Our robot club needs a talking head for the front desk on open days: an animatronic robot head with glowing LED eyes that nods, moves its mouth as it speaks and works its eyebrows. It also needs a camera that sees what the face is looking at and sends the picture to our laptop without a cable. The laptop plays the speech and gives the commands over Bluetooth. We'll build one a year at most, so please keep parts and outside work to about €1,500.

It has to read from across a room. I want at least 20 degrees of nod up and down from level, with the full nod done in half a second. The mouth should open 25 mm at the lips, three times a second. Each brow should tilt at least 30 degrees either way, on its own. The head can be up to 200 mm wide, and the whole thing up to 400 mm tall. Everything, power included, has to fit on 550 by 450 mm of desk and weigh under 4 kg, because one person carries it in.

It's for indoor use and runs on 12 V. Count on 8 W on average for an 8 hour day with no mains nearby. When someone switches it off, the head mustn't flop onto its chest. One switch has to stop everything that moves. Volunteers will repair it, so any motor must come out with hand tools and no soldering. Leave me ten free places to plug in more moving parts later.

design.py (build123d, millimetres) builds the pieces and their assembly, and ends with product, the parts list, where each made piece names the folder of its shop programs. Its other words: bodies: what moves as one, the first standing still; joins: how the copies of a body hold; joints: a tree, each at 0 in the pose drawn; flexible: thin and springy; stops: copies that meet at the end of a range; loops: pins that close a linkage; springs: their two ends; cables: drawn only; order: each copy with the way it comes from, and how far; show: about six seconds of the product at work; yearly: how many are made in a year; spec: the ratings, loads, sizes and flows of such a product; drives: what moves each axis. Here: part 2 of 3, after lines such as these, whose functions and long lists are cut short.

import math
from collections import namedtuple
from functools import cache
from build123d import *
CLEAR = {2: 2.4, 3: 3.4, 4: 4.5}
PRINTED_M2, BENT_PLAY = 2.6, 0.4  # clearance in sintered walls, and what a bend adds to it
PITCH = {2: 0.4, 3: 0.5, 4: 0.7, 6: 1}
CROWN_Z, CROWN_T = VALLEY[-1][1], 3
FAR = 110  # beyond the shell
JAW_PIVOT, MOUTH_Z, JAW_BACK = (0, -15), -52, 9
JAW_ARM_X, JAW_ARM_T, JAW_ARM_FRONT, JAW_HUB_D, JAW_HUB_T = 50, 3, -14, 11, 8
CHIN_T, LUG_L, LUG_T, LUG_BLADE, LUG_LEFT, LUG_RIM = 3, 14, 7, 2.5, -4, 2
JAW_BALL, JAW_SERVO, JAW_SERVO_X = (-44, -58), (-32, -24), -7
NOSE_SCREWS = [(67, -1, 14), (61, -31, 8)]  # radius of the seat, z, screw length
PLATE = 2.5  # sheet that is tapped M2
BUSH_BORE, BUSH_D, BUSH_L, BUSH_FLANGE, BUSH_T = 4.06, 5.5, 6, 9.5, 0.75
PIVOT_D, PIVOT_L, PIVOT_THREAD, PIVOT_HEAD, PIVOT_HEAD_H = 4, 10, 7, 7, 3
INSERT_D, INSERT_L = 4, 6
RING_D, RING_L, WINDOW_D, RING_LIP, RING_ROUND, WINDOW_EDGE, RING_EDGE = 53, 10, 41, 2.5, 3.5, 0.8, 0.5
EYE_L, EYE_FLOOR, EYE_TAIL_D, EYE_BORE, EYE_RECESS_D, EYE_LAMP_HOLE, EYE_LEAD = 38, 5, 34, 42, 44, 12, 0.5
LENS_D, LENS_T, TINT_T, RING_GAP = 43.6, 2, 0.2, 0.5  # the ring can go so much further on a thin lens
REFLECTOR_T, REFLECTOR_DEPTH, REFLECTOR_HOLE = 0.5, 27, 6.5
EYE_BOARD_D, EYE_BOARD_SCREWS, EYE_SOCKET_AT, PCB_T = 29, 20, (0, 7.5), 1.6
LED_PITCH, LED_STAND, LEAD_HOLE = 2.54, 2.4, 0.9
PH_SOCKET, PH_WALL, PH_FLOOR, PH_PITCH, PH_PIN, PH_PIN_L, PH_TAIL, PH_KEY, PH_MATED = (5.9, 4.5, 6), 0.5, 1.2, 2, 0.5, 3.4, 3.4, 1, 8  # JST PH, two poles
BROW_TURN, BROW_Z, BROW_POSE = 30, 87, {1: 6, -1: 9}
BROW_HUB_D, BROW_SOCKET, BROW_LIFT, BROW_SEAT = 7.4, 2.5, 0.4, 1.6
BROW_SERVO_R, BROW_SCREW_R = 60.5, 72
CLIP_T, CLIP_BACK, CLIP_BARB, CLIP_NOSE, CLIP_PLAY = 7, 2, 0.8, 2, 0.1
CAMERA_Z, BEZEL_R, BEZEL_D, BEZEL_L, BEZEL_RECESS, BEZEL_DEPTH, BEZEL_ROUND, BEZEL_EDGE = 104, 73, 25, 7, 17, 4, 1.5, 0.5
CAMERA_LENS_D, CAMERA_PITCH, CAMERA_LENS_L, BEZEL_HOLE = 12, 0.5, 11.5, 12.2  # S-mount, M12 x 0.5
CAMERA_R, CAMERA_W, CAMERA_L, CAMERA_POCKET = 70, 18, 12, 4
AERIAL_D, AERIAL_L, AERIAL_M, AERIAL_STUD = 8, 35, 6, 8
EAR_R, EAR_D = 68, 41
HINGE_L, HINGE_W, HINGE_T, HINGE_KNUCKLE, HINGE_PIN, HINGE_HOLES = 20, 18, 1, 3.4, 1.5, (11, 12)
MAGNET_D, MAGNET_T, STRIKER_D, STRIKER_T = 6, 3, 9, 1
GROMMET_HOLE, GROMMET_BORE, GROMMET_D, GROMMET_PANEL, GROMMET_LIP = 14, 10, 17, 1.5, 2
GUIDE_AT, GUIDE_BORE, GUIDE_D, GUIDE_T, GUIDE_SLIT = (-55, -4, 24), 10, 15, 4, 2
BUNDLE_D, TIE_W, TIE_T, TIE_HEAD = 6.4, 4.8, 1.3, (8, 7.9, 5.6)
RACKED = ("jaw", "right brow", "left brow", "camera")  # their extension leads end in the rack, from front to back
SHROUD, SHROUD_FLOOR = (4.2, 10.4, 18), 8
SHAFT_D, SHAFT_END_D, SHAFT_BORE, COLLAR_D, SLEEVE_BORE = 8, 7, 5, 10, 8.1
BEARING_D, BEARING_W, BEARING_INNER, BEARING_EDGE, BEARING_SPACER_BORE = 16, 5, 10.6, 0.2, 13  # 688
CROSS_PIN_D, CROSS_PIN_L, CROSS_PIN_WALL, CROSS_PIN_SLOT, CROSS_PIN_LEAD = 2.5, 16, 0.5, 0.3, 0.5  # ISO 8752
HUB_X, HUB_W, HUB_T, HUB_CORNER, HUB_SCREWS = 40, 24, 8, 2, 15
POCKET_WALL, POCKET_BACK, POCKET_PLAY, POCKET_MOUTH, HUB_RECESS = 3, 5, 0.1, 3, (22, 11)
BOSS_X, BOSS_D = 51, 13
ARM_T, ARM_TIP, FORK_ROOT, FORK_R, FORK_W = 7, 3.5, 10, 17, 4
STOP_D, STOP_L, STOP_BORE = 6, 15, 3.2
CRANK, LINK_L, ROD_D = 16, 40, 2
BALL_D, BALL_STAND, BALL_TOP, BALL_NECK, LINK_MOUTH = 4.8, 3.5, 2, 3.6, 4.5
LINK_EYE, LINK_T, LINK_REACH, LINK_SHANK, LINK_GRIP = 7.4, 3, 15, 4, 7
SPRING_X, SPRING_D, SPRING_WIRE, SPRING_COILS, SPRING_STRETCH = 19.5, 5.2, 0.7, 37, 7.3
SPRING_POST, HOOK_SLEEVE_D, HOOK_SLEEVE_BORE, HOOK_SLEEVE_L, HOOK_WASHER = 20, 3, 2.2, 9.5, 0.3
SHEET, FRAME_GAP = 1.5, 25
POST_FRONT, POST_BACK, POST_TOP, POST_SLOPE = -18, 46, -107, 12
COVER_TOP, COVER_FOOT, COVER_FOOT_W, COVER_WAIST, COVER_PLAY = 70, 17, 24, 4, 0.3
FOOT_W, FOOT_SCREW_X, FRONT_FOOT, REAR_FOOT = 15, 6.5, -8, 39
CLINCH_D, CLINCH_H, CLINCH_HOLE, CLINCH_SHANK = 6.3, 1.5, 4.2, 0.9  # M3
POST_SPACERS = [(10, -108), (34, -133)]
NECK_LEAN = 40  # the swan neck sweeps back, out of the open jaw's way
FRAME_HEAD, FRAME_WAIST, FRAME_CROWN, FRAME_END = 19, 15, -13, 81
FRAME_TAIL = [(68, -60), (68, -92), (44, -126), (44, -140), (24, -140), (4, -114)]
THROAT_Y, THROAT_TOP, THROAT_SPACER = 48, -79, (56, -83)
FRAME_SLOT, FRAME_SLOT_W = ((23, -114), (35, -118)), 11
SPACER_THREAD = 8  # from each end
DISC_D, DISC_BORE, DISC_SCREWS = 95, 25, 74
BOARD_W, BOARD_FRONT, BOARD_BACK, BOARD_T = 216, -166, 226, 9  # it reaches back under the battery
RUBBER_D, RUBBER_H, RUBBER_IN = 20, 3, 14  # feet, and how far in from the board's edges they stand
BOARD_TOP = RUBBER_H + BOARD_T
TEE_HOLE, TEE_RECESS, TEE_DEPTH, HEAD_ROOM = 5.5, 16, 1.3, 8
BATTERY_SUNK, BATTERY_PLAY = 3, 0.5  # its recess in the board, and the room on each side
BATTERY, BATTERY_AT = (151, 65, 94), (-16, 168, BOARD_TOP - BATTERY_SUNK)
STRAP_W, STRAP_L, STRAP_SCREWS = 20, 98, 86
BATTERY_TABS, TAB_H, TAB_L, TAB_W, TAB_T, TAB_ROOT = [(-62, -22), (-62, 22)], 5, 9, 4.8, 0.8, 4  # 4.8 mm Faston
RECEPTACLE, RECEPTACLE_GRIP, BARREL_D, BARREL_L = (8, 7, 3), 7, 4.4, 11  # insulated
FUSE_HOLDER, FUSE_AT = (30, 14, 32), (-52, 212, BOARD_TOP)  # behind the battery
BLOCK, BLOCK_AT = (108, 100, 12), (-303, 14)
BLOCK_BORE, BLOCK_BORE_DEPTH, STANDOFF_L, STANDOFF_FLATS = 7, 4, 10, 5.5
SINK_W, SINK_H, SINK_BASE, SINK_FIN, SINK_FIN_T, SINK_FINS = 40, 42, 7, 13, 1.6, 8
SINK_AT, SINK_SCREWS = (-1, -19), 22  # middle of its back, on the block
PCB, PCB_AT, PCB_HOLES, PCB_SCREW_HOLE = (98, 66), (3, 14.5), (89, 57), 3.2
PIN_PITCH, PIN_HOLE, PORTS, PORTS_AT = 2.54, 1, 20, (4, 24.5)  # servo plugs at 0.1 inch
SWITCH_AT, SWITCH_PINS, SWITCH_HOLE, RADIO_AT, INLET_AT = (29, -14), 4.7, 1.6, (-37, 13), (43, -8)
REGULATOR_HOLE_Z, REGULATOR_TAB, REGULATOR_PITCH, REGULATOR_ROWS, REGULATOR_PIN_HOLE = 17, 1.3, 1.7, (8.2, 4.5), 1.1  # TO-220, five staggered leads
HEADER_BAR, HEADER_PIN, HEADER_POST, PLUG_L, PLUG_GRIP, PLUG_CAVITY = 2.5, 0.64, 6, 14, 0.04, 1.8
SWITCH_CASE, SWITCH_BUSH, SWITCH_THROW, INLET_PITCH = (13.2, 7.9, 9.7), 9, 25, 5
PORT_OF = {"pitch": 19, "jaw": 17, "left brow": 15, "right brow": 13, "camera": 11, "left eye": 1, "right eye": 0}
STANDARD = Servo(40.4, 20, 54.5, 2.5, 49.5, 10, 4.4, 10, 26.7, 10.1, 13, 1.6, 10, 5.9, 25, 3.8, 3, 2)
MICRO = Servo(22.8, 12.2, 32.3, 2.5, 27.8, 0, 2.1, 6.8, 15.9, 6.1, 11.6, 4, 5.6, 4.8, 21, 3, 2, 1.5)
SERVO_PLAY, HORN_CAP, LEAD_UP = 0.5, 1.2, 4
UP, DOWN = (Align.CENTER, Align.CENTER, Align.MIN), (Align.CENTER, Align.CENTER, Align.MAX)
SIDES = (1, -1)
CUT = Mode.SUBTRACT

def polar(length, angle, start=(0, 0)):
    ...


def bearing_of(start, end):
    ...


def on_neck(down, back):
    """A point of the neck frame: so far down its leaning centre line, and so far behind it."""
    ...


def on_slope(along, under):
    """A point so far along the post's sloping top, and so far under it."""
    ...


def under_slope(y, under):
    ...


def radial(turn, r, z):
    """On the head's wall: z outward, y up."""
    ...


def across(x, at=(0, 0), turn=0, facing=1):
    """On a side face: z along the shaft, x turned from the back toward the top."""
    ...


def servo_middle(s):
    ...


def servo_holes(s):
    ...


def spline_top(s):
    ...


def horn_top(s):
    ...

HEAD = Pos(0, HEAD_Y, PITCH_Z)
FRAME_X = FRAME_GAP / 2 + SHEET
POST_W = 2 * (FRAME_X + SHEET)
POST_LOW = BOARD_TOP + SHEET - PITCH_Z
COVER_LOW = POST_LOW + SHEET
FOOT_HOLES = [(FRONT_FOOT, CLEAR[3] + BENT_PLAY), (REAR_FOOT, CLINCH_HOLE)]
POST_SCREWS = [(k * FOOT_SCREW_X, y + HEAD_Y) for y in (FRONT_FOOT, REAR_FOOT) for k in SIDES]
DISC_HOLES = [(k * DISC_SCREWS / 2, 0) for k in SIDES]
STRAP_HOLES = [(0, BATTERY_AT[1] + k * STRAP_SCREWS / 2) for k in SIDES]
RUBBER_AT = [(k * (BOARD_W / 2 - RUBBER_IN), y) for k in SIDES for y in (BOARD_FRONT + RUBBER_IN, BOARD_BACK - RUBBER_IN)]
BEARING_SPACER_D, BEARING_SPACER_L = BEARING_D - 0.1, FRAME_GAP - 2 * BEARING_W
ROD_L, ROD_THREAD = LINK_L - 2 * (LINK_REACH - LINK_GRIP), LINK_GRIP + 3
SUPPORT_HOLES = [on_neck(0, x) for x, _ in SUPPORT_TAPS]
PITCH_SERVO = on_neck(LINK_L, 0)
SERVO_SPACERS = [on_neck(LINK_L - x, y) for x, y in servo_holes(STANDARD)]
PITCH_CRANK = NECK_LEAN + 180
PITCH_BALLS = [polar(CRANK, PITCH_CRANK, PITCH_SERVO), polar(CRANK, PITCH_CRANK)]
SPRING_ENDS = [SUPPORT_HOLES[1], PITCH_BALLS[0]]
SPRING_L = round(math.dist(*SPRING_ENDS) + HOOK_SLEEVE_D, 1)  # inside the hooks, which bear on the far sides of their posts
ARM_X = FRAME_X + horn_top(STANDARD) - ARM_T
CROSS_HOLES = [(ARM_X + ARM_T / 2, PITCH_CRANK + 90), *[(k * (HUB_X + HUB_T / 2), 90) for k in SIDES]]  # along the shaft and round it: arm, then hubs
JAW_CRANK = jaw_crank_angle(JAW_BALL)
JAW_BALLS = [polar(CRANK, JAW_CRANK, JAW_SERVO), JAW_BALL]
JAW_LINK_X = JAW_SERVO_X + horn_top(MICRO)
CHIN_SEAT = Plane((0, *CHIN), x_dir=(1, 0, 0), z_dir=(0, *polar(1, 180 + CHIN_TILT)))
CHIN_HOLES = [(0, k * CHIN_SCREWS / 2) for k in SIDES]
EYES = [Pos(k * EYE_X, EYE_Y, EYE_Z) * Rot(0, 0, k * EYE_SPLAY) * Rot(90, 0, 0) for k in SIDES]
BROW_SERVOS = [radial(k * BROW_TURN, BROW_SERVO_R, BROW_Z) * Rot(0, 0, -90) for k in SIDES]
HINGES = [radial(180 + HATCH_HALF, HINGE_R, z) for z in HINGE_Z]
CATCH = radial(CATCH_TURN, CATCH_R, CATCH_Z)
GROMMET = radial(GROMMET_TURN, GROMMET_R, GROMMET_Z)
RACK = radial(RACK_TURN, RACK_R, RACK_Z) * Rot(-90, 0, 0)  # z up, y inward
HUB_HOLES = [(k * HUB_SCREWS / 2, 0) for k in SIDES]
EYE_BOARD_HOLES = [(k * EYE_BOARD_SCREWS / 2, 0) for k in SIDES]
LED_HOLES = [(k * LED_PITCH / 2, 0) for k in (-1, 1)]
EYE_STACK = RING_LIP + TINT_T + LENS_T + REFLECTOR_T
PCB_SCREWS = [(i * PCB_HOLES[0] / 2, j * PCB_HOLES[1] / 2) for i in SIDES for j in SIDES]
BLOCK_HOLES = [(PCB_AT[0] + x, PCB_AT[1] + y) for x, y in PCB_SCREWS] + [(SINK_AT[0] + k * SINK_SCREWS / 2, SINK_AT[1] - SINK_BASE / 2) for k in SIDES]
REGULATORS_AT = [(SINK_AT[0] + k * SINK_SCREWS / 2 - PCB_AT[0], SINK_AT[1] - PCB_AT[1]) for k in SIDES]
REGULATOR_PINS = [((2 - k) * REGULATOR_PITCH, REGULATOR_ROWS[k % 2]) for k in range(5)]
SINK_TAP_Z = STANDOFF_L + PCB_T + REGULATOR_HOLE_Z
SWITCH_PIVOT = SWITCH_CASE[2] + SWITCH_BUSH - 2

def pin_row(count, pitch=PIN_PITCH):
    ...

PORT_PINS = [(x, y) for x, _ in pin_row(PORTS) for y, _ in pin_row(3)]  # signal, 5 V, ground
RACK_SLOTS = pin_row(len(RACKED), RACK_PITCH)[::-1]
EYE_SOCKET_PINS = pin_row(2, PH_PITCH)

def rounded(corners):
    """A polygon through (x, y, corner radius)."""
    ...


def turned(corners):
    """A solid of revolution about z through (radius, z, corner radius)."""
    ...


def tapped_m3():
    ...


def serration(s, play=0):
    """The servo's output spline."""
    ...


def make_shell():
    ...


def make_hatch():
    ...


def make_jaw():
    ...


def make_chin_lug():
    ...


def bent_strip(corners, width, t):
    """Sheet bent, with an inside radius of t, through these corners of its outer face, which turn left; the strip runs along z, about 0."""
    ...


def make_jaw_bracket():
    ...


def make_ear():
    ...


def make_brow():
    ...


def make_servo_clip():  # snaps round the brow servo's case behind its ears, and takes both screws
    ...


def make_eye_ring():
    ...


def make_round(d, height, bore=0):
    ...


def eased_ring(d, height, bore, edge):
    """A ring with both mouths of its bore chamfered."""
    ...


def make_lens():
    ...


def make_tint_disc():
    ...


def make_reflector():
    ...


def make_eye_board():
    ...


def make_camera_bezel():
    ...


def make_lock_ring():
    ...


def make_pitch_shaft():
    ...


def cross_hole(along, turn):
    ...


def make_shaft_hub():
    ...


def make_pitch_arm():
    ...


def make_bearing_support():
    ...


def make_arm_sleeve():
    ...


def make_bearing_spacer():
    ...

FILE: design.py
def make_pushrod():
    return make_round(ROD_D, ROD_L)


def make_hook_sleeve():
    return make_round(HOOK_SLEEVE_D, HOOK_SLEEVE_L, HOOK_SLEEVE_BORE)


def make_balance_spring():  # its hooks are left off
    return make_round(SPRING_D, SPRING_L, SPRING_D - 2 * SPRING_WIRE)


# ---------------------------------------------------------------- neck and base
def frame_outline():
    notch, lip = [v + COVER_PLAY * k for v, k in zip(on_slope(COVER_TOP, 0), (3, 1))]  # the cover's end slides under the throat
    corners = [(*on_neck(FRAME_CROWN, -FRAME_HEAD), 12), (*on_neck(8, -FRAME_HEAD), 12), (*on_neck(20, -FRAME_WAIST), 12), (*on_neck(FRAME_END - 4, -FRAME_WAIST), 12),
               (THROAT_Y, THROAT_TOP, 12), (THROAT_Y, lip, 1), (notch, lip, 0), (*under_slope(notch, SHEET + COVER_PLAY), 0), (*under_slope(FRAME_TAIL[-1][0], SHEET + COVER_PLAY), 3),
               *[(y, z, r) for (y, z), r in zip(FRAME_TAIL[::-1], (6, 6, 5, 12, 20, 20))],
               (*on_neck(FRAME_END - 2, FRAME_WAIST), 20), (*on_neck(20, FRAME_WAIST), 12), (*on_neck(8, FRAME_HEAD), 12), (*on_neck(FRAME_CROWN, FRAME_HEAD), 12)]
    outline = rounded(corners)
    with BuildSketch() as frame:
        add(outline)
        Circle(BEARING_SPACER_BORE / 2, mode=CUT)  # its rim keeps the bearing in
        with Locations(*SUPPORT_HOLES, *SERVO_SPACERS, THROAT_SPACER, *POST_SPACERS):
            Circle(CLEAR[3] / 2, mode=CUT)
        with Locations(Location(on_neck(LINK_L - servo_middle(STANDARD), 0), NECK_LEAN + 90)):
            RectangleRounded(STANDARD.length + SERVO_PLAY, STANDARD.width + SERVO_PLAY, 0.8, mode=CUT)
            with Locations((STANDARD.length / 2, 0)):
                RectangleRounded(4.5, 4, 0.8, mode=CUT)  # notch for the lead
        with Locations(Location((Vector(FRAME_SLOT[0]) + Vector(FRAME_SLOT[1])) / 2, bearing_of(*FRAME_SLOT))):
            SlotCenterToCenter(math.dist(*FRAME_SLOT), FRAME_SLOT_W, mode=CUT)
    return frame.sketch


def make_neck_frame():
    outline = frame_outline()
    with BuildPart() as frame:
        extrude(outline, amount=SHEET)
    return frame.part


def post_side_outline(low):
    front = POST_FRONT + SHEET
    outline = rounded([(front, low, 0), (POST_BACK, low, 0), (*under_slope(POST_BACK, SHEET), 3), (*under_slope(front, SHEET), 2)])
    with BuildSketch() as side:
        add(outline)
        with Locations(*POST_SPACERS):
            Circle(CLEAR[3] / 2, mode=CUT)
    return side.sketch


def make_left_post_side():
    outline, angle = post_side_outline(POST_LOW), bent_strip([(0, 0), (0, POST_LOW), (FOOT_W, POST_LOW)], FAR, SHEET)  # the foot turns inward
    with BuildPart() as side:
        extrude(outline, amount=FOOT_W)
        with Locations(Rot(0, -90, 0)):
            add(angle, mode=Mode.INTERSECT)
        for y, d in FOOT_HOLES:
            with Locations(Location((y, POST_LOW, POST_W / 2 - FOOT_SCREW_X), (90, 0, 0))):
                Hole(d / 2, SHEET)
    return side.part


def make_right_post_side():
    return mirror(make_left_post_side(), Plane.XY)


def make_post_cover():
    strip = bent_strip([on_slope(COVER_TOP, 0), (POST_FRONT, POST_TOP), (POST_FRONT, COVER_LOW), (POST_FRONT + COVER_FOOT, COVER_LOW)], POST_W, SHEET)
    with BuildPart() as cover:
        add(strip)
        with Locations(*[(POST_FRONT, COVER_LOW, k * POST_W / 2) for k in SIDES]):
            Box(2 * COVER_FOOT, 2 * COVER_WAIST, POST_W - COVER_FOOT_W, mode=CUT)  # its foot lies on those of the sides
        with Locations(*[Location((FRONT_FOOT, COVER_LOW, k * FOOT_SCREW_X), (90, 0, 0)) for k in SIDES]):
            Hole(CLINCH_HOLE / 2, SHEET)
    return cover.part


def make_base_disc():
    with BuildPart() as disc:
        with BuildSketch():
            Circle(DISC_D / 2)
            Circle(DISC_BORE / 2, mode=CUT)
            with Locations(*DISC_HOLES):
                Circle(CLEAR[4] / 2, mode=CUT)
            with Locations(*POST_SCREWS):
                Circle((CLEAR[3] + BENT_PLAY) / 2, mode=CUT)
        extrude(amount=SHEET)
    return disc.part


def make_base_board():
    with BuildPart() as board:
        with Locations((0, (BOARD_FRONT + BOARD_BACK) / 2)):
            Box(BOARD_W, BOARD_BACK - BOARD_FRONT, BOARD_T, align=UP)
        with Locations(*[Location((x, y, 0), (180, 0, 0)) for x, y in DISC_HOLES + STRAP_HOLES]):
            CounterBoreHole(TEE_HOLE / 2, TEE_RECESS / 2, TEE_DEPTH)
        with BuildSketch(Plane.XY.offset(BOARD_T - BATTERY_SUNK)):
            with Locations(BATTERY_AT[:2]):
                RectangleRounded(BATTERY[0] + 2 * BATTERY_PLAY, BATTERY[1] + 2 * BATTERY_PLAY, 3)
        extrude(amount=BATTERY_SUNK, mode=CUT)  # keeps the battery from sliding
        with Locations(*POST_SCREWS):
            Hole(HEAD_ROOM / 2)  # the post's screws bear on the disc, clear of the wood
    return board.part


def make_battery_strap():
    """Bent over the battery, with one foot in front of it and one behind."""
    side, height = BATTERY[1] / 2 + BATTERY_PLAY, BATTERY[2] - BATTERY_SUNK
    half = [(side, height, SHEET), (side, 0, 2 * SHEET), (STRAP_L / 2, 0, 0), (STRAP_L / 2, SHEET, 0),
            (side + SHEET, SHEET, SHEET), (side + SHEET, height + SHEET, 2 * SHEET)]
    section = rounded(half + [(-y, z, r) for y, z, r in half[::-1]])
    with BuildPart() as strap:
        with BuildSketch(Plane.YZ):
            add(section)
        extrude(amount=STRAP_W / 2, both=True)
        with Locations(*[(0, k * STRAP_SCREWS / 2) for k in SIDES]):
            Hole(CLEAR[4] / 2)
    return strap.part


# ---------------------------------------------------------------- controller
def make_controller_block():
    with BuildPart() as block:
        Box(*BLOCK, align=UP)
        with Locations(*[Location((x, y, 0), (180, 0, 0)) for x, y in BLOCK_HOLES]):
            CounterBoreHole(CLEAR[3] / 2, BLOCK_BORE / 2, BLOCK_BORE_DEPTH)
    return block.part


def sink_section():
    step = (SINK_W - SINK_FIN_T) / (SINK_FINS - 1)
    fins = [[(x, -SINK_BASE), (x, -SINK_BASE - SINK_FIN), (x + SINK_FIN_T, -SINK_BASE - SINK_FIN), (x + SINK_FIN_T, -SINK_BASE)]
            for x in (k * step - SINK_W / 2 for k in range(SINK_FINS))]
    return [(-SINK_W / 2, 0), *[p for fin in fins for p in fin][1:-1], (SINK_W / 2, 0)]


def make_heat_sink():
    tapped = tapped_m3()
    with BuildPart() as sink:
        with BuildSketch():
            Polygon(*sink_section(), align=None)
        extrude(amount=SINK_H)
        with Locations(*[Location((k * SINK_SCREWS / 2, -SINK_BASE / 2, 0), (180, 0, 0)) for k in SIDES]):
            add(tapped, mode=CUT)
        with Locations(*[Location((k * SINK_SCREWS / 2, 0, SINK_TAP_Z), (-90, 0, 0)) for k in SIDES]):
            Hole(3 / 2, SINK_BASE)  # M3 for the regulators
    return sink.part


def make_controller_board():
    with BuildPart() as board:
        with BuildSketch():
            Rectangle(*PCB)
            for at, holes, d in [((0, 0), PCB_SCREWS, PCB_SCREW_HOLE), (PORTS_AT, PORT_PINS, PIN_HOLE), (RADIO_AT, pin_row(4), PIN_HOLE),
                                 (SWITCH_AT, pin_row(2, SWITCH_PINS), SWITCH_HOLE), *[(at, REGULATOR_PINS, REGULATOR_PIN_HOLE) for at in REGULATORS_AT]]:
                with Locations(*[(at[0] + x, at[1] + y) for x, y in holes]):
                    Circle(d / 2, mode=CUT)
        extrude(amount=PCB_T)
    return board.part


# ---------------------------------------------------------------- bought units
def gear_cover_x(s):
    return -s.collar / 2 - s.gear * 0.15


def make_servo_case(s):
    with BuildPart() as case:
        with BuildSketch(Plane.XY.offset(-s.down)):
            with Locations((servo_middle(s), 0)):
                RectangleRounded(s.length, s.width, s.width * 0.05)
        extrude(amount=s.up + s.down)
        with BuildSketch():
            with Locations((servo_middle(s), 0)):
                RectangleRounded(s.ears, s.width, s.width * 0.08)
            with Locations(*servo_holes(s)):
                Circle(s.hole / 2, mode=CUT)
        extrude(amount=s.ear_t)
        with BuildSketch(Plane.XY.offset(s.up)):
            Circle(s.collar / 2)
            with Locations((gear_cover_x(s), 0)):
                Circle(s.gear / 2)
        extrude(amount=s.collar_h)
        with Locations((0, 0, s.up + s.collar_h)):
            Hole(s.spline / 2 + 0.05, 2)
        with Locations((s.axis, 0, LEAD_UP - s.down)):
            Box(3, 4, 2, mode=CUT)  # where the lead comes out
    return case.part


def make_servo_output(s):
    teeth = serration(s)
    with BuildPart() as output:
        with Locations((0, 0, s.up + s.collar_h)):
            Cylinder(s.spline / 2, 2, align=DOWN)
        with BuildSketch(Plane.XY.offset(s.up + s.collar_h)):
            add(teeth)
        extrude(amount=s.spline_h)
        with Locations((0, 0, spline_top(s))):
            Hole(s.screw / 2, s.spline_h + 1.6)
    return output.part


def make_servo_horn(s):
    teeth, hub, socket = serration(s, 0.02), s.spline / 2 + 1.2, s.spline_h - 0.5
    with BuildPart() as horn:
        with Locations((0, 0, horn_top(s))):
            Cylinder(hub, HORN_CAP + socket, align=DOWN)
        with BuildSketch(Plane.XY.offset(horn_top(s) - s.horn_t)):
            Polygon((0, -hub + 0.3), (CRANK, -2.4), (CRANK, 2.4), (0, hub - 0.3), align=None)
            with Locations((CRANK, 0)):
                Circle(2.6)
                Circle(1.05, mode=CUT)
        extrude(amount=s.horn_t)
        with BuildSketch(Plane.XY.offset(spline_top(s) - socket)):
            add(teeth)
        extrude(amount=socket, mode=CUT)
        Hole(s.screw / 2 + 0.1)
    return horn.part


def make_link_socket():
    with BuildPart() as socket:
        Cylinder(LINK_EYE / 2, LINK_T)
        with Locations(Location((LINK_REACH, 0, 0), (0, 90, 0))):
            Cylinder(LINK_SHANK / 2, LINK_REACH - LINK_EYE / 2 + 0.7, align=DOWN)
            Hole(ROD_D / 2, LINK_GRIP + 1.5)
        Sphere(BALL_D / 2 + 0.03, rotation=(0, 0, 180), mode=CUT)
        Cylinder(LINK_MOUTH / 2, LINK_T, mode=CUT)  # it snaps over the ball
    return socket.part


def make_link_ball():
    with BuildPart() as ball:
        Sphere(BALL_D / 2)
        split(bisect_by=Plane.XY.offset(BALL_TOP), keep=Keep.BOTTOM)
        Cylinder(BALL_NECK / 2, BALL_STAND, align=DOWN)
        Hole(1.05)
    return ball.part


def make_bearing_ring(outer):
    return make_round(BEARING_D, BEARING_W, BEARING_INNER + 0.4) if outer else eased_ring(BEARING_INNER, BEARING_W, SHAFT_D, BEARING_EDGE)


def make_bush():
    r = BUSH_D / 2
    return turned([(BUSH_BORE / 2, BUSH_T), (BUSH_FLANGE / 2, BUSH_T), (BUSH_FLANGE / 2, 0), (r, 0), (r, BUSH_T - BUSH_L + 0.5), (r - 0.3, BUSH_T - BUSH_L), (BUSH_BORE / 2, BUSH_T - BUSH_L)])


def make_insert():
    with BuildPart() as insert:
        Cylinder(INSERT_D / 2, INSERT_L, align=DOWN)
        Hole(3 / 2)
    return insert.part


def make_pivot_screw():
    with BuildPart() as screw:
        Cylinder(3 / 2, PIVOT_THREAD, align=DOWN)
        Cylinder(PIVOT_D / 2, PIVOT_L, align=UP)
        with Locations((0, 0, PIVOT_L)):
            Cylinder(PIVOT_HEAD / 2, PIVOT_HEAD_H, align=UP)
        with BuildSketch(Plane.XY.offset(PIVOT_L + PIVOT_HEAD_H)):
            RegularPolygon(1, 6, major_radius=False)
        extrude(amount=-1.5, mode=CUT)
    return screw.part


def make_hinge_leaf(moving):
    side, step = (-1 if moving else 1), HINGE_L / 3
    with BuildPart() as leaf:
        with Locations((side * (HINGE_W + HINGE_KNUCKLE + 0.4) / 4, 0)):
            Box((HINGE_W - HINGE_KNUCKLE - 0.4) / 2, HINGE_L, HINGE_T, align=UP)
        for y in [0] if moving else [-step, step]:
            with Locations((side * HINGE_KNUCKLE / 2, y)):
                Box(HINGE_KNUCKLE, step - 0.15 * moving, HINGE_T, align=UP)
            with Locations(Location((0, y, HINGE_KNUCKLE / 2), (90, 0, 0))):
                Cylinder(HINGE_KNUCKLE / 2, step - 0.15 * moving)
        with Locations(Location((0, 0, HINGE_KNUCKLE / 2), (90, 0, 0))):
            Cylinder(HINGE_PIN / 2 + 0.03 * moving, HINGE_L, mode=CUT if moving else Mode.ADD)
        with Locations(*[(side * HINGE_HOLES[0] / 2, k * HINGE_HOLES[1] / 2, HINGE_T) for k in SIDES]):
            CounterSinkHole(1.1, 2, counter_sink_angle=90)
    return leaf.part


def make_striker():
    return make_round(STRIKER_D, STRIKER_T)


def make_grommet():
    r, bore, low = GROMMET_D / 2, GROMMET_BORE / 2, -GROMMET_PANEL
    return turned([(bore, GROMMET_LIP, 0.5), (r, GROMMET_LIP, 1), (r, 0), (GROMMET_HOLE / 2, 0), (GROMMET_HOLE / 2, low), (r, low), (r, low - GROMMET_LIP, 1), (bore, low - GROMMET_LIP, 0.5)])


def make_camera():
    r = CAMERA_LENS_D / 2
    barrel = turned([(0, 0), (r, 0), (r, CAMERA_LENS_L - 0.4), (r - 0.4, CAMERA_LENS_L), (r - 1.5, CAMERA_LENS_L), (2, CAMERA_LENS_L - 1.5), (0, CAMERA_LENS_L - 1.5)])
    with BuildPart() as camera:
        Box(CAMERA_W, CAMERA_W, CAMERA_L, align=DOWN)
        fillet(camera.edges().filter_by(Axis.Z), 1.5)
        add(barrel)
    return camera.part


def make_aerial():
    return turned([(0, -AERIAL_STUD), (AERIAL_M / 2, -AERIAL_STUD), (AERIAL_M / 2, 0), (AERIAL_D / 2, 0), (AERIAL_D / 2, AERIAL_L, 2.5), (0, AERIAL_L)])


def make_led():
    body = turned([(0, 0), (2.9, 0), (2.9, 1), (2.5, 1), (2.5, 8.6, 2.4), (0, 8.6)])
    with BuildPart() as led:
        add(body)
        with Locations(*LED_HOLES):
            Box(0.5, 0.5, LED_STAND + PCB_T, align=DOWN)
    return led.part


def make_battery():
    length, width, height = BATTERY
    with BuildPart() as battery:
        Box(*BATTERY, align=UP)
        fillet(battery.edges().filter_by(Axis.Z), 3)
        chamfer(battery.edges().group_by(Axis.Z)[-1], 1)
        with BuildSketch(Plane.XY.offset(height - 12)):  # seam of the lid
            Rectangle(length + 1, width + 1)
            RectangleRounded(length - 1, width - 1, 2.5, mode=CUT)
        extrude(amount=0.8, mode=CUT)
        with Locations(*[(x + TAB_T / 2, y, height) for x, y in BATTERY_TABS]):
            Box(TAB_T, TAB_W, TAB_ROOT, align=DOWN, mode=CUT)  # the tabs are sealed in with epoxy
    return battery.part


def make_battery_tab():
    with BuildPart() as tab:
        with BuildSketch(Plane.XZ):
            Polygon((0, -TAB_ROOT), (TAB_T, -TAB_ROOT), (TAB_T, TAB_H), (-TAB_L, TAB_H), (-TAB_L, TAB_H - TAB_T), (0, TAB_H - TAB_T), align=None)
        extrude(amount=TAB_W / 2, both=True)
    return tab.part


def make_receptacle():
    with BuildPart() as receptacle:
        Box(*RECEPTACLE, align=(Align.MAX, Align.CENTER, Align.CENTER))
        with Locations(Location((-RECEPTACLE[0], 0, 0), (0, -90, 0))):
            Cylinder(BARREL_D / 2, BARREL_L, align=UP)
            with Locations((0, 0, 1)):
                Cylinder(1.3, BARREL_L, align=UP, mode=CUT)  # for the lead
        Box(2 * RECEPTACLE_GRIP, TAB_W, TAB_T - PLUG_GRIP, mode=CUT)  # its spring contact
    return receptacle.part


def make_fuse_holder():
    length, width, height = FUSE_HOLDER
    with BuildPart() as holder:
        Box(length, width, height / 2, align=UP)
        Box(length - 4, width - 2, height, align=UP)  # its cap pulls off
        fillet(holder.edges().filter_by(Axis.Z), 2)
    return holder.part


def make_cable_tie():
    r = BUNDLE_D / 2
    with BuildPart() as tie:
        with Locations((-r - TIE_T / 2, 0, -r - TIE_HEAD[2] / 2)):
            Box(*TIE_HEAD)
            fillet(tie.edges().filter_by(Axis.Z), TIE_HEAD[0] / 5)
            fillet(tie.faces().sort_by(Axis.Z)[0].edges(), TIE_T / 3)
            Box(2 * TIE_T, TIE_W + 0.6, TIE_HEAD[2], mode=CUT)
            Box(TIE_T, TIE_W, TIE_HEAD[2])  # the tail, cut flush
        with BuildSketch(Plane.XZ):
            for size, mode in ((r + TIE_T, Mode.ADD), (r, CUT)):
                Circle(size, mode=mode)
                Rectangle(size, size, align=Align.MAX, mode=mode)
        extrude(amount=TIE_W / 2, both=True)
    return tie.part


def make_regulator():
    with BuildPart() as regulator:
        with Locations((0, 0, 4.5)):
            Box(10, REGULATOR_TAB, 15.3, align=(Align.CENTER, Align.MIN, Align.MIN))
            Box(10, 4.5, 8.7, align=(Align.CENTER, Align.MIN, Align.MIN))
        for x, y in REGULATOR_PINS:
            with BuildSketch(Plane.YZ.offset(x)):
                Polygon((2.5, 5), (2.5, 3), (y - 0.2, 1.5), (y - 0.2, -3), (y + 0.2, -3), (y + 0.2, 1.8), (2.9, 3.3), (2.9, 5), align=None)
            extrude(amount=0.4, both=True)
        with Locations(Location((0, 0, REGULATOR_HOLE_Z), (90, 0, 0))):
            Hole(1.8)
    return regulator.part


def make_port_header():
    with BuildPart() as header:
        Box(PORTS * PIN_PITCH, 3 * PIN_PITCH, HEADER_BAR, align=UP)
        with Locations(*[(x, y, -3) for x, y in PORT_PINS]):
            Box(HEADER_PIN, HEADER_PIN, 3 + HEADER_BAR + HEADER_POST, align=UP)
    return header.part


def make_servo_plug():
    with BuildPart() as plug:
        Box(PIN_PITCH - 0.1, 3 * PIN_PITCH, PLUG_L, align=UP)
        chamfer(plug.edges().filter_by(Axis.Z).group_by(Axis.X)[0], 0.6)
        with GridLocations(0, PIN_PITCH, 1, 3):
            Box(HEADER_PIN - PLUG_GRIP, HEADER_PIN, HEADER_POST, align=UP, mode=CUT)  # the contacts
            with Locations((0.1, 0, HEADER_POST)):
                Cylinder(PLUG_CAVITY / 2, PLUG_L, align=UP, mode=CUT)  # their wires
    return plug.part


def make_lead_socket():
    """The end of a servo's extension lead; two chamfered corners let the plug in one way only."""
    with BuildPart() as socket:
        Box(*SHROUD, align=UP)
        with BuildSketch(Plane.XY.offset(SHROUD_FLOOR)) as cavity:
            Rectangle(PIN_PITCH + 0.1, 3 * PIN_PITCH + 0.2)
            chamfer(cavity.vertices().group_by(Axis.X)[0], 0.6)
        extrude(amount=SHROUD[2], mode=CUT)
        with GridLocations(0, PIN_PITCH, 1, 3):
            Cylinder(PLUG_CAVITY / 2, SHROUD_FLOOR / 2, align=UP, mode=CUT)  # its wires
            with Locations((0, 0, SHROUD_FLOOR)):
                Box(HEADER_PIN, HEADER_PIN, HEADER_POST, align=UP)
    return socket.part


def make_eye_socket():
    length, width, height = PH_SOCKET
    with BuildPart() as socket:
        Box(*PH_SOCKET, align=UP)
        with BuildSketch(Plane.XY.offset(PH_FLOOR)):
            Rectangle(length - 2 * PH_WALL, width - 2 * PH_WALL)
            Rectangle(PH_KEY + 0.2, width, align=(Align.CENTER, Align.MIN))  # keyway
        extrude(amount=height, mode=CUT)
        with Locations(*[(x, 0, -PH_TAIL) for x, _ in EYE_SOCKET_PINS]):
            Box(PH_PIN, PH_PIN, PH_TAIL + PH_FLOOR + PH_PIN_L, align=UP)
    return socket.part


def make_eye_plug():
    length, width, height = PH_SOCKET
    with BuildPart() as plug:
        with BuildSketch(Plane.XY.offset(PH_FLOOR)):
            Rectangle(length - 2 * PH_WALL - 0.2, width - 2 * PH_WALL - 0.2)
            Rectangle(PH_KEY, width / 2, align=(Align.CENTER, Align.MIN))  # key
        extrude(amount=PH_MATED - PH_FLOOR)
        with Locations((0, 0, PH_MATED)):
            Box(length, width, (PH_MATED - height) / 2, align=DOWN)
        with Locations(*[(x, 0, PH_FLOOR) for x, _ in EYE_SOCKET_PINS]):
            Box(PH_PIN - PLUG_GRIP, PH_PIN, PH_PIN_L, align=UP, mode=CUT)  # the contacts
            with Locations((0, 0, PH_PIN_L)):
                Cylinder(PLUG_CAVITY / 2, PH_MATED, align=UP, mode=CUT)  # their wires
    return plug.part


def make_radio():
    with BuildPart() as radio:
        Box(4 * PIN_PITCH, PIN_PITCH, HEADER_BAR, align=UP)
        with Locations(*[(x, 0, -3) for x, _ in pin_row(4)]):
            Box(HEADER_PIN, HEADER_PIN, 3, align=UP)
        with Locations((0, 0, HEADER_BAR)):
            Box(16, PCB_T, 36, align=UP)
        with Locations((0, -PCB_T, 10)):
            Box(13, 2, 27, align=UP)
    return radio.part


def make_switch_case():
    with BuildPart() as case:
        Box(*SWITCH_CASE, align=UP)
        with Locations((0, 0, SWITCH_CASE[2])):
            Cylinder(3, SWITCH_BUSH, align=UP)
        with Locations(*pin_row(2, SWITCH_PINS)):
            Box(0.8, 1.2, 3, align=DOWN)
        with Locations((0, 0, SWITCH_PIVOT)):
            Sphere(2.03, mode=CUT)
            Cone(1.3, 1.85, 2, align=UP, mode=CUT)
    return case.part


def make_switch_lever():
    stem = turned([(0, 0), (1, 0), (1.5, 12.5, 1.2), (0, 12.5)])
    with BuildPart() as lever:
        Sphere(2)
        add(stem)
    return lever.part


# ---------------------------------------------------------------- fasteners
SCREW_HEADS = {("pan", 2): (4, 1.6), ("pan", 2.2): (4.2, 1.8), ("pan", 3): (5.6, 2.4), ("socket", 2): (3.8, 2), ("socket", 3): (5.5, 3),
               ("button", 3): (5.7, 1.65), ("button", 4): (7.6, 2.2), ("sunk", 2): (4, 1)}
HEX_KEY = {("socket", 2): 1.5, ("socket", 3): 2.5, ("button", 3): 2, ("button", 4): 2.5}


@cache
def make_screw(kind, d, length, pointed=False):
    across_head, height = SCREW_HEADS[kind, d]
    r, rim = d / 2, across_head / 2
    tip = [(0, -length), (0.1 * d, -length), (r, 0.8 * d - length)] if pointed else [(0, -length), (0.38 * d, -length), (r, 0.12 * d - length)]
    head = {"pan": [(r, 0), (rim, 0), (rim, height, 0.55 * height), (0, height)],
            "socket": [(r, 0), (rim, 0), (rim, height, 0.1 * d), (0, height)],
            "button": [(r, 0), (rim, 0), (rim, 0.25 * height), (0.55 * rim, height, 0.7 * height), (0, height)],
            "sunk": [(r, -height), (rim, 0), (0, 0)]}[kind]
    body = turned(tip + head)
    with BuildPart() as screw:
        add(body)
        with BuildSketch(Plane.XY.offset(head[-1][1])):
            if (kind, d) in HEX_KEY:
                RegularPolygon(HEX_KEY[kind, d] / 2, 6, major_radius=False)
            else:
                for angle in (0, 90):
                    Rectangle(d, 0.25 * d, rotation=angle)
        extrude(amount=-0.55 * height, mode=CUT)
    return screw.part


def make_hexagon(flats, height, m):
    with BuildPart() as nut:
        with BuildSketch():
            RegularPolygon(flats / 2, 6, major_radius=False)
            Circle(m / 2, mode=CUT)
        extrude(amount=height)
    return nut.part


def make_lock_nut():
    body = make_hexagon(4, 1.6, 2)
    with BuildPart() as nut:
        add(body)
        with Locations((0, 0, 1.6)):
            Cone(1.9, 1.6, 0.6, align=UP)  # holds the nylon ring
        Hole(1)
    return nut.part


def make_standoff(length):
    with BuildPart() as standoff:
        Cylinder(0.59 * STANDOFF_FLATS, length, align=UP)
        chamfer(standoff.edges().filter_by(GeomType.CIRCLE), 0.08 * STANDOFF_FLATS)
        with BuildSketch():
            RegularPolygon(STANDOFF_FLATS / 2, 6, major_radius=False, rotation=30)
        extrude(amount=length, mode=Mode.INTERSECT)
        with Locations(Location(), Location((0, 0, length), (180, 0, 0))):
            Cylinder(3 / 2, min(length, SPACER_THREAD), align=UP, mode=CUT)
    return standoff.part


def make_cross_pin():
    with BuildPart() as pin:
        Cylinder(CROSS_PIN_D / 2, CROSS_PIN_L, align=DOWN)
        chamfer(pin.edges().filter_by(GeomType.CIRCLE), CROSS_PIN_LEAD, CROSS_PIN_WALL / 2)
        Hole(CROSS_PIN_D / 2 - CROSS_PIN_WALL)
        Box(CROSS_PIN_SLOT, CROSS_PIN_D, CROSS_PIN_L, align=(Align.CENTER, Align.MAX, Align.MAX), mode=CUT)
    return pin.part


def make_clinch_nut():
    return turned([(3 / 2, CLINCH_H), (CLINCH_D / 2, CLINCH_H), (CLINCH_D / 2, 0), (CLINCH_HOLE / 2, 0), (CLINCH_HOLE / 2, -CLINCH_SHANK), (3 / 2, -CLINCH_SHANK)])


def make_tee_nut():  # its prongs, sunk in the wood, are left off
    return turned([(2, 1.1), (7.5, 1.1), (7.5, 0), (TEE_HOLE / 2, 0), (TEE_HOLE / 2, -6.9), (2, -6.9)])


# ---------------------------------------------------------------- where the copies stand
def link_places(x, balls):
    """Sockets, balls and rod of one pushrod whose balls stand on the face at x."""
    way = bearing_of(*balls)
    ends = [HEAD * across(x + BALL_STAND, at, way + 180 * k) for k, at in enumerate(balls)]
    return ends, ends[0] * Rot(0, 90, 0) * Pos(0, 0, LINK_REACH - LINK_GRIP)


def both_sides(x, points):
    return [HEAD * across(k * x, at, facing=k) for k in SIDES for at in points]


FLIP = Rot(180, 0, 0)
PITCH_ENDS, PITCH_ROD = link_places(ARM_X + ARM_T, PITCH_BALLS)
JAW_ENDS, JAW_ROD = link_places(JAW_LINK_X, JAW_BALLS)
PITCH_CASE, PITCH_HORN = HEAD * across(FRAME_X, PITCH_SERVO, NECK_LEAN + 90), HEAD * across(FRAME_X, PITCH_SERVO, PITCH_CRANK)
JAW_CASE, JAW_HORN = HEAD * across(JAW_SERVO_X, JAW_SERVO, -90), HEAD * across(JAW_SERVO_X, JAW_SERVO, JAW_CRANK)
BROW_CASES = [HEAD * place for place in BROW_SERVOS]
BROW_OUTPUTS = [case * Rot(0, 0, k * (90 - BROW_POSE[k])) for k, case in zip(SIDES, BROW_CASES)]
ANCHOR = HEAD * across(FRAME_X, SPRING_ENDS[0])
UNDER_HORN = PITCH_ENDS[0] * Pos(0, 0, -BALL_STAND - STANDARD.horn_t) * FLIP
SPRING = HEAD * across(SPRING_X, SPRING_ENDS[0], bearing_of(*SPRING_ENDS)) * Rot(0, 90, 0) * Pos(0, 0, -HOOK_SLEEVE_D / 2)
STOP = HEAD * across(FRAME_X, SUPPORT_HOLES[0])
ARM = HEAD * across(ARM_X, turn=PITCH_CRANK)
HUBS = [HEAD * radial(90 * k, HUB_X, 0) for k in SIDES]
CROSS_PINS = [HEAD * across(0) * cross_hole(*hole) * Pos(0, 0, CROSS_PIN_L / 2) for hole in CROSS_HOLES]
EYE_BOARDS = [HEAD * eye * Pos(0, 0, -EYE_L) * FLIP for eye in EYES]
EYE_SOCKETS = [board * Pos(*EYE_SOCKET_AT, PCB_T) for board in EYE_BOARDS]
LEAD_SOCKETS = [HEAD * RACK * Pos(*at) for at in RACK_SLOTS]
HEAD_PLUGS = [socket * Pos(0, 0, SHROUD_FLOOR) for socket in LEAD_SOCKETS]
CAMERA = HEAD * radial(0, CAMERA_R, CAMERA_Z)
BLOCK_TOP = Pos(*BLOCK_AT, BLOCK[2])
PCB_TOP = BLOCK_TOP * Pos(*PCB_AT, STANDOFF_L + PCB_T)
PLUGS = [PCB_TOP * Pos(*PORTS_AT) * Pos(*pin_row(PORTS)[k], HEADER_BAR) for k in PORT_OF.values()]
TABS = [Pos(*BATTERY_AT) * Pos(*at, BATTERY[2]) for at in BATTERY_TABS]
RECEPTACLES = [tab * Pos(RECEPTACLE_GRIP - TAB_L, 0, TAB_H - TAB_T / 2) for tab in TABS]
SWITCH = PCB_TOP * Pos(*SWITCH_AT)

if __name__ == "__main__":
    frame, spacer, tee_nut, standoff = make_neck_frame(), make_standoff(FRAME_GAP), make_tee_nut(), make_standoff(STANDOFF_L)
    rubber_foot = make_round(RUBBER_D, RUBBER_H)
    inner_ring, outer_ring, cross_pin, clinch_nut = make_bearing_ring(False), make_bearing_ring(True), make_cross_pin(), make_clinch_nut()
    socket, ball, rod, nut = make_link_socket(), make_link_ball(), make_pushrod(), make_hexagon(4, 1.6, 2)

    micro_case, micro_output, washer = make_servo_case(MICRO), make_servo_output(MICRO), make_round(7, 0.5, 3.2)
    hub, ear, brow, clip = make_shaft_hub(), make_ear(), make_brow(), make_servo_clip()
    lead_socket, eye_socket, eye_plug = make_lead_socket(), make_eye_socket(), make_eye_plug()
    ring, lens, tint, reflector = make_eye_ring(), make_lens(), make_tint_disc(), make_reflector()
    eye_board, led, bush, pivot, insert = make_eye_board(), make_led(), make_bush(), make_pivot_screw(), make_insert()
    fixed_leaf, moving_leaf, plug, tab = make_hinge_leaf(False), make_hinge_leaf(True), make_servo_plug(), make_battery_tab()
    frame_screw, regulator, lock_nut, receptacle = make_screw("button", 3, 8), make_regulator(), make_lock_nut(), make_receptacle()
    assembly = Compound(children=[
        Pos(0, 0, RUBBER_H) * make_base_board(),  # Base board-1
        *[Pos(*at, RUBBER_H + TEE_DEPTH) * FLIP * tee_nut for at in DISC_HOLES + STRAP_HOLES],  # Tee nut
        *[Pos(*at) * rubber_foot for at in RUBBER_AT],  # Rubber foot
        Pos(0, 0, BOARD_TOP) * make_base_disc(),  # Base disc-1
        *[Pos(*at, BOARD_TOP + SHEET) * make_screw("button", 4, 10) for at in DISC_HOLES],  # Disc screw
        *[Pos(*at, BOARD_TOP) * FLIP * frame_screw for at in POST_SCREWS],  # Post screw
        *[Pos(*at, BOARD_TOP + sheets * SHEET) * clinch_nut for at, sheets in zip(POST_SCREWS, (3, 3, 2, 2))],  # Post nut
        HEAD * across(POST_W / 2) * make_right_post_side(),  # Right post side-1
        HEAD * across(-POST_W / 2) * make_left_post_side(),  # Left post side-1
        HEAD * across(0) * make_post_cover(),  # Post cover-1
        *[place * frame_screw for place in both_sides(POST_W / 2, POST_SPACERS)],  # Side screw
        *[HEAD * across(x) * frame for x in (FRAME_GAP / 2, -FRAME_X)],  # Neck frame
        *[HEAD * across(-FRAME_GAP / 2, at, NECK_LEAN + 90) * spacer for at in (*SERVO_SPACERS, THROAT_SPACER, *POST_SPACERS)],  # Frame spacer
        *[HEAD * across(-FRAME_X, at, facing=-1) * frame_screw for at in SERVO_SPACERS],  # Frame screw
        *[place * frame_screw for place in both_sides(FRAME_X, [THROAT_SPACER])],  # Throat screw
        HEAD * across(0, turn=NECK_LEAN) * make_bearing_support(),  # Bearing support-1
        *[HEAD * across(-FRAME_X, at, facing=-1) * frame_screw for at in SUPPORT_HOLES],  # Support screw
        STOP * make_round(STOP_D, STOP_L, STOP_BORE),  # Stop post-1
        STOP * Pos(0, 0, STOP_L) * make_screw("socket", 3, 22),  # Stop screw-1
        ANCHOR * Pos(0, 0, SPRING_X + 1 - FRAME_X) * make_screw("button", 3, 12),  # Spring anchor-1
        ANCHOR * make_hexagon(5.5, 2.4, 3),  # Anchor nut-1
        HEAD * across(-BEARING_SPACER_L / 2) * make_bearing_spacer(),  # Bearing spacer-1
        *[place * outer_ring for place in both_sides(BEARING_SPACER_L / 2, [(0, 0)])],  # Bearing outer ring
        *[place * inner_ring for place in both_sides(BEARING_SPACER_L / 2, [(0, 0)])],  # Bearing inner ring
        PITCH_CASE * make_servo_case(STANDARD),  # Pitch servo-1
        *[PITCH_CASE * Pos(*at, STANDARD.ear_t) * washer for at in servo_holes(STANDARD)],  # Servo washer
        *[PITCH_CASE * Pos(*at, STANDARD.ear_t + 0.5) * make_screw("button", 3, 10) for at in servo_holes(STANDARD)],  # Pitch servo screw
        PITCH_HORN * make_servo_output(STANDARD),  # Pitch servo output-1
        PITCH_HORN * make_servo_horn(STANDARD),  # Pitch horn-1
        PITCH_HORN * Pos(0, 0, horn_top(STANDARD)) * make_screw("button", 3, 6),  # Pitch horn screw-1
        *[place * socket for place in PITCH_ENDS + JAW_ENDS],  # Link socket
        *[place * ball for place in PITCH_ENDS + JAW_ENDS],  # Link ball
        PITCH_ENDS[0] * Pos(0, 0, BALL_TOP) * make_screw("socket", 2, SPRING_POST),  # Spring post-1
        *[place * Pos(0, 0, BALL_TOP) * make_screw("socket", 2, 12) for place in (PITCH_ENDS[1], *JAW_ENDS)],  # Ball screw
        *[place * Pos(0, 0, -BALL_STAND - t) * FLIP * lock_nut for place, t in zip(JAW_ENDS, (MICRO.horn_t, LUG_BLADE))],  # Ball nut
        UNDER_HORN * make_hook_sleeve(),  # Hook sleeve-1
        UNDER_HORN * Pos(0, 0, HOOK_SLEEVE_L) * make_round(5, HOOK_WASHER, 2.2),  # Hook washer-1
        UNDER_HORN * Pos(0, 0, HOOK_SLEEVE_L + HOOK_WASHER) * lock_nut,  # Hook nut-1
        SPRING * make_balance_spring(),  # Balance spring-1
        *[place * rod for place in (PITCH_ROD, JAW_ROD)],  # Pushrod
        *[place * Rot(0, 90, 0) * Pos(0, 0, LINK_REACH) * nut for place in PITCH_ENDS + JAW_ENDS],  # Rod nut
        ARM * make_pitch_arm(),  # Pitch arm-1
        HEAD * across(0) * make_pitch_shaft(),  # Pitch shaft-1
        HEAD * across(FRAME_GAP / 2) * make_arm_sleeve(),  # Arm sleeve-1
        *[place * hub for place in HUBS],  # Shaft hub
        *[place * cross_pin for place in CROSS_PINS],  # Cross pin
        *[place * Pos(*at, HUB_T + POCKET_BACK) * make_screw("pan", 3, 12) for place in HUBS for at in HUB_HOLES],  # Hub screw
        HEAD * make_shell(),  # Shell-1
        *[HEAD * radial(90 * k, EAR_R, 0) * ear for k in SIDES],  # Ear
        *[HEAD * place * ring for place in EYES],  # Eye ring
        *[HEAD * place * Pos(0, 0, -RING_LIP - TINT_T) * tint for place in EYES],  # Tint disc
        *[HEAD * place * Pos(0, 0, REFLECTOR_T - EYE_STACK) * lens for place in EYES],  # Lens
        *[HEAD * place * Pos(0, 0, REFLECTOR_T - EYE_STACK - REFLECTOR_DEPTH) * reflector for place in EYES],  # Reflector
        *[place * eye_board for place in EYE_BOARDS],  # Eye board
        *[place * Pos(0, 0, -LED_STAND) * FLIP * led for place in EYE_BOARDS],  # Eye LED
        *[place * Pos(*at) * FLIP * make_screw("pan", 2.2, 6.5, True) for place in EYE_BOARDS for at in EYE_BOARD_HOLES],  # Eye board screw
        *[place * eye_socket for place in EYE_SOCKETS],  # Eye socket
        *[place * eye_plug for place in EYE_SOCKETS],  # Eye plug
        CAMERA * make_camera(),  # Camera-1
        HEAD * radial(0, BEZEL_R, CAMERA_Z) * make_camera_bezel(),  # Camera bezel-1
        HEAD * radial(0, BEZEL_R + BEZEL_L - BEZEL_DEPTH, CAMERA_Z) * make_lock_ring(),  # Lock ring-1
        HEAD * Pos(0, 0, CROWN_Z) * make_aerial(),  # Aerial-1
        HEAD * Pos(0, 0, CROWN_Z - CROWN_T) * FLIP * make_hexagon(10, 3, AERIAL_M),  # Aerial nut-1
        *[place * micro_case for place in (*BROW_CASES, JAW_CASE)],  # Micro servo
        *[place * micro_output for place in (*BROW_OUTPUTS, JAW_HORN)],  # Micro servo output
        *[place * Pos(servo_middle(MICRO), 0, -CLIP_T) * clip for place in BROW_CASES],  # Servo clip
        *[place * Pos(*at, BROW_SCREW_R - BROW_SERVO_R) * make_screw("pan", 2, 18, True) for place in BROW_CASES for at in servo_holes(MICRO)],  # Brow servo screw
        *[place * Pos(0, 0, spline_top(MICRO)) * brow for place in BROW_OUTPUTS],  # Brow
        *[place * Pos(0, 0, spline_top(MICRO) + lift) * make_screw("pan", 2, 5) for place, lift in zip((*BROW_OUTPUTS, JAW_HORN), (BROW_SEAT, BROW_SEAT, HORN_CAP))],  # Spline screw
        HEAD * across(JAW_SERVO_X - PLATE) * make_jaw_bracket(),  # Jaw bracket-1
        *[JAW_CASE * Pos(*at, MICRO.ear_t) * make_screw("socket", 2, 5) for at in servo_holes(MICRO)],  # Jaw servo screw
        HEAD * radial(0, *NOSE_SCREWS[0][:2]) * make_screw("pan", 2, NOSE_SCREWS[0][2]),  # Upper nose screw-1
        HEAD * radial(0, *NOSE_SCREWS[1][:2]) * make_screw("pan", 2, NOSE_SCREWS[1][2]),  # Lower nose screw-1
        JAW_HORN * make_servo_horn(MICRO),  # Jaw horn-1
        HEAD * make_jaw(),  # Jaw-1
        HEAD * Location(CHIN_SEAT) * Pos(0, 0, -CHIN_T) * make_chin_lug(),  # Chin lug-1
        *[HEAD * Location(CHIN_SEAT) * Pos(*at) * make_screw("pan", 2.2, 9.5, True) for at in CHIN_HOLES],  # Chin screw
        *[place * FLIP * bush for place in both_sides(BOSS_X, [JAW_PIVOT])],  # Jaw bush
        *[place * insert for place in both_sides(JAW_ARM_X, [JAW_PIVOT])],  # Jaw insert
        *[place * pivot for place in both_sides(JAW_ARM_X, [JAW_PIVOT])],  # Jaw pivot
        HEAD * make_hatch(),  # Hatch-1
        *[HEAD * place * fixed_leaf for place in HINGES],  # Fixed leaf
        *[HEAD * place * moving_leaf for place in HINGES],  # Moving leaf
        *[HEAD * place * Pos(i * HINGE_HOLES[0] / 2, j * HINGE_HOLES[1] / 2, HINGE_T) * make_screw("sunk", 2, 8, True) for i in SIDES for place in HINGES for j in SIDES],  # Hinge screw
        HEAD * CATCH * Pos(0, 0, -MAGNET_T) * make_round(MAGNET_D, MAGNET_T),  # Magnet-1
        HEAD * CATCH * make_striker(),  # Striker-1
        HEAD * GROMMET * make_grommet(),  # Grommet-1
        HEAD * GROMMET * Pos(0, 0, -GROMMET_PANEL - GROMMET_LIP - TIE_HEAD[1] / 2) * Rot(-90, 0, 0) * make_cable_tie(),  # Cable tie-1
        *[place * lead_socket for place in LEAD_SOCKETS],  # Lead socket
        Pos(*BLOCK_AT) * make_controller_block(),  # Controller block-1
        *[BLOCK_TOP * Pos(*at) * standoff for at in BLOCK_HOLES[:4]],  # Standoff
        *[Pos(*BLOCK_AT) * Pos(*at, BLOCK_BORE_DEPTH) * FLIP * make_screw("button", 3, 12) for at in BLOCK_HOLES],  # Block screw
        BLOCK_TOP * Pos(*SINK_AT) * make_heat_sink(),  # Heat sink-1
        PCB_TOP * Pos(0, 0, -PCB_T) * make_controller_board(),  # Controller board-1
        *[PCB_TOP * Pos(*at) * make_screw("button", 3, 6) for at in PCB_SCREWS],  # Board screw
        *[PCB_TOP * Pos(*at) * regulator for at in REGULATORS_AT],  # Regulator
        *[PCB_TOP * Pos(x, y + REGULATOR_TAB, REGULATOR_HOLE_Z) * Rot(-90, 0, 0) * frame_screw for x, y in REGULATORS_AT],  # Regulator screw
        PCB_TOP * Pos(*PORTS_AT) * make_port_header(),  # Port header-1
        *[place * plug for place in PLUGS + HEAD_PLUGS],  # Servo plug
        PCB_TOP * Pos(*RADIO_AT) * make_radio(),  # Radio module-1
        SWITCH * make_switch_case(),  # Main switch-1
        SWITCH * Pos(0, 0, SWITCH_PIVOT) * Rot(0, -SWITCH_THROW / 2, 0) * make_switch_lever(),  # Switch lever-1
        Pos(*BATTERY_AT) * make_battery(),  # Battery-1
        Pos(0, BATTERY_AT[1], BOARD_TOP) * make_battery_strap(),  # Battery strap-1
        *[Pos(*at, BOARD_TOP + SHEET) * make_screw("button", 4, 10) for at in STRAP_HOLES],  # Strap screw
        *[place * tab for place in TABS],  # Battery tab
        *[place * receptacle for place in RECEPTACLES],  # Tab receptacle
        Pos(*FUSE_AT) * make_fuse_holder(),  # Fuse holder-1
    ])


# ---------------------------------------------------------------- the product
def made(folder, material, finish):
    return {"folder": folder, "material": material, "finish": finish}


def bought(name, material, finish, grams, *threads):
    return {"bought": name, "material": material, "finish": finish, "grams": grams, **({"threads": list(threads)} if threads else {})}


def thread(male, d, start, end, pitch=None):
    return {"male": male, "d": d, "pitch": pitch or PITCH[d], "from": list(start), "to": list(end)}


def copies(name, *numbers):
    return [f"{name}-{n}" for n in numbers]


def every(name, count):
    return copies(name, *range(1, count + 1))


def at(place, x=0, y=0, z=0):
    return [round(v, 3) for v in (place * Pos(x, y, z)).position]


def way(place, x=0, y=0, z=1):
    return [round(v, 5) for v in (place * Pos(x, y, z)).position - place.position]


def hinge(name, on, moves, place, turns=None, axis=None, **words):
    return {"name": name, "type": "hinge", "on": on, "moves": moves, "at": at(place), "axis": axis or way(place), **({"range": turns} if turns else {}), **words}


def put(names, side=None, travel=30):
    return {"put": [names] if isinstance(names, str) else names, **({"from": side, "travel": travel} if side else {})}


def lead_in(names, *moves):
    return {"put": [names] if isinstance(names, str) else names, "path": [list(m) for m in moves]}


def group(name, *steps):
    return {"group": name, "steps": list(steps)}


RIGHT, LEFT, BACK, FRONT, ABOVE, BELOW = [1, 0, 0], [-1, 0, 0], [0, 1, 0], [0, -1, 0], [0, 0, 1], [0, 0, -1]
OUT_BELOW = (0, 0, -220)  # through the open underside of the shell
SHEET_AL, BAR_AL, WHITE, BLUE = "aluminium 5052-H32", "aluminium 6061-T6", "#ecebe8 plastic", "#232a8c plastic"
STANDARD_NAME, MICRO_NAME = "hobby servo standard 55 g, metal gears, 0.83 N m at 5 V", "hobby servo micro 13 g, metal gears, 0.18 N m"
HINGE_NAME = "steel butt hinge 20 x 18 x 1, 2 screws a leaf"
BATTERY_NAME, SWITCH_NAME = "sealed lead-acid battery 12 V 7 Ah, 151 x 65 x 94", "toggle switch on-off, SPST, 5 A 28 V DC, board pins"
RACK_PLUGS = every("Servo plug", len(PLUGS) + len(HEAD_PLUGS))[len(PLUGS):]


def output_thread(s):
    return thread(False, s.screw, (0, 0, spline_top(s)), (0, 0, spline_top(s) - s.spline_h - 1.6))


def eye_steps(n):
    out, back = way(EYES[n - 1]), way(EYES[n - 1], z=-1)
    return [group(f"lamp {n}", put(f"Eye board-{n}"), put(f"Eye LED-{n}", out), put(f"Eye socket-{n}", back)), put(f"@lamp {n}", out, 60),
            put(copies("Eye board screw", 2 * n - 1, 2 * n), out, 60), *[put(f"{name}-{n}", out, 45) for name in ("Reflector", "Lens", "Tint disc", "Eye ring")],
            lead_in(f"Eye plug-{n}", way(EYES[n - 1], z=-20), OUT_BELOW)]


def brow_steps(n):
    out, inward = way(BROW_CASES[n - 1]), way(BROW_CASES[n - 1], z=-45)
    return [group(f"brow servo {n}", put([f"Micro servo-{n}", f"Micro servo output-{n}"]), put(f"Servo clip-{n}", way(BROW_CASES[n - 1], 0, -1, 0))),
            lead_in(f"@brow servo {n}", inward, OUT_BELOW), put(copies("Brow servo screw", 2 * n - 1, 2 * n), out), put(f"Brow-{n}", out), put(f"Spline screw-{n}", out)]


def link_steps(name, n, start):
    ends = [(2 * n - 1, way(start, -1, 0, 0)), (2 * n, way(start, 1, 0, 0))]
    return group(name, put(f"Pushrod-{n}"), *[put(f"{part}-{k}", side) for part in ("Rod nut", "Link socket") for k, side in ends])


def sided(name, each=1):
    """The copies on the right, then those on the left."""
    return [put(copies(name, *range(1 + k * each, 1 + (k + 1) * each)), side) for k, side in enumerate((RIGHT, LEFT))]


# Leads, as (point, heading); those inside the head count from the pitch shaft.
LEAD_D = 1.6


def in_head(*points):
    return [["head", at(HEAD, *p), list(d)] for p, d in points]


def out_of_grommet(k):
    """As strand k of six."""
    u, v = polar(2.4, 60 * k)
    return [["head", at(HEAD * GROMMET, u, v + 10, -24), BELOW], ["head", at(HEAD * GROMMET, u, v, -12), way(GROMMET)], ["head", at(HEAD * GROMMET, u, v, 5), way(GROMMET)]]


def eye_lead(n, k, *through):
    """From the plug behind eye n through the hook, to leave as strand k."""
    socket, (x, y, z) = EYE_SOCKETS[n], GUIDE_AT
    return [*[["head", at(socket, *EYE_SOCKET_PINS[1], out), way(socket)] for out in (PH_FLOOR + PH_PIN_L, PH_MATED + 2)],
            *in_head(*through, *[((x, y + along, z + 2 - 4 * n), BACK) for along in (-5, 4)]), *out_of_grommet(k)]


def into_rack(unit, *through):
    plug = HEAD_PLUGS[RACKED.index(unit)]
    return [*in_head(*through), ["head", at(plug, z=PLUG_L + 6), BELOW], ["head", at(plug, z=HEADER_POST), BELOW]]
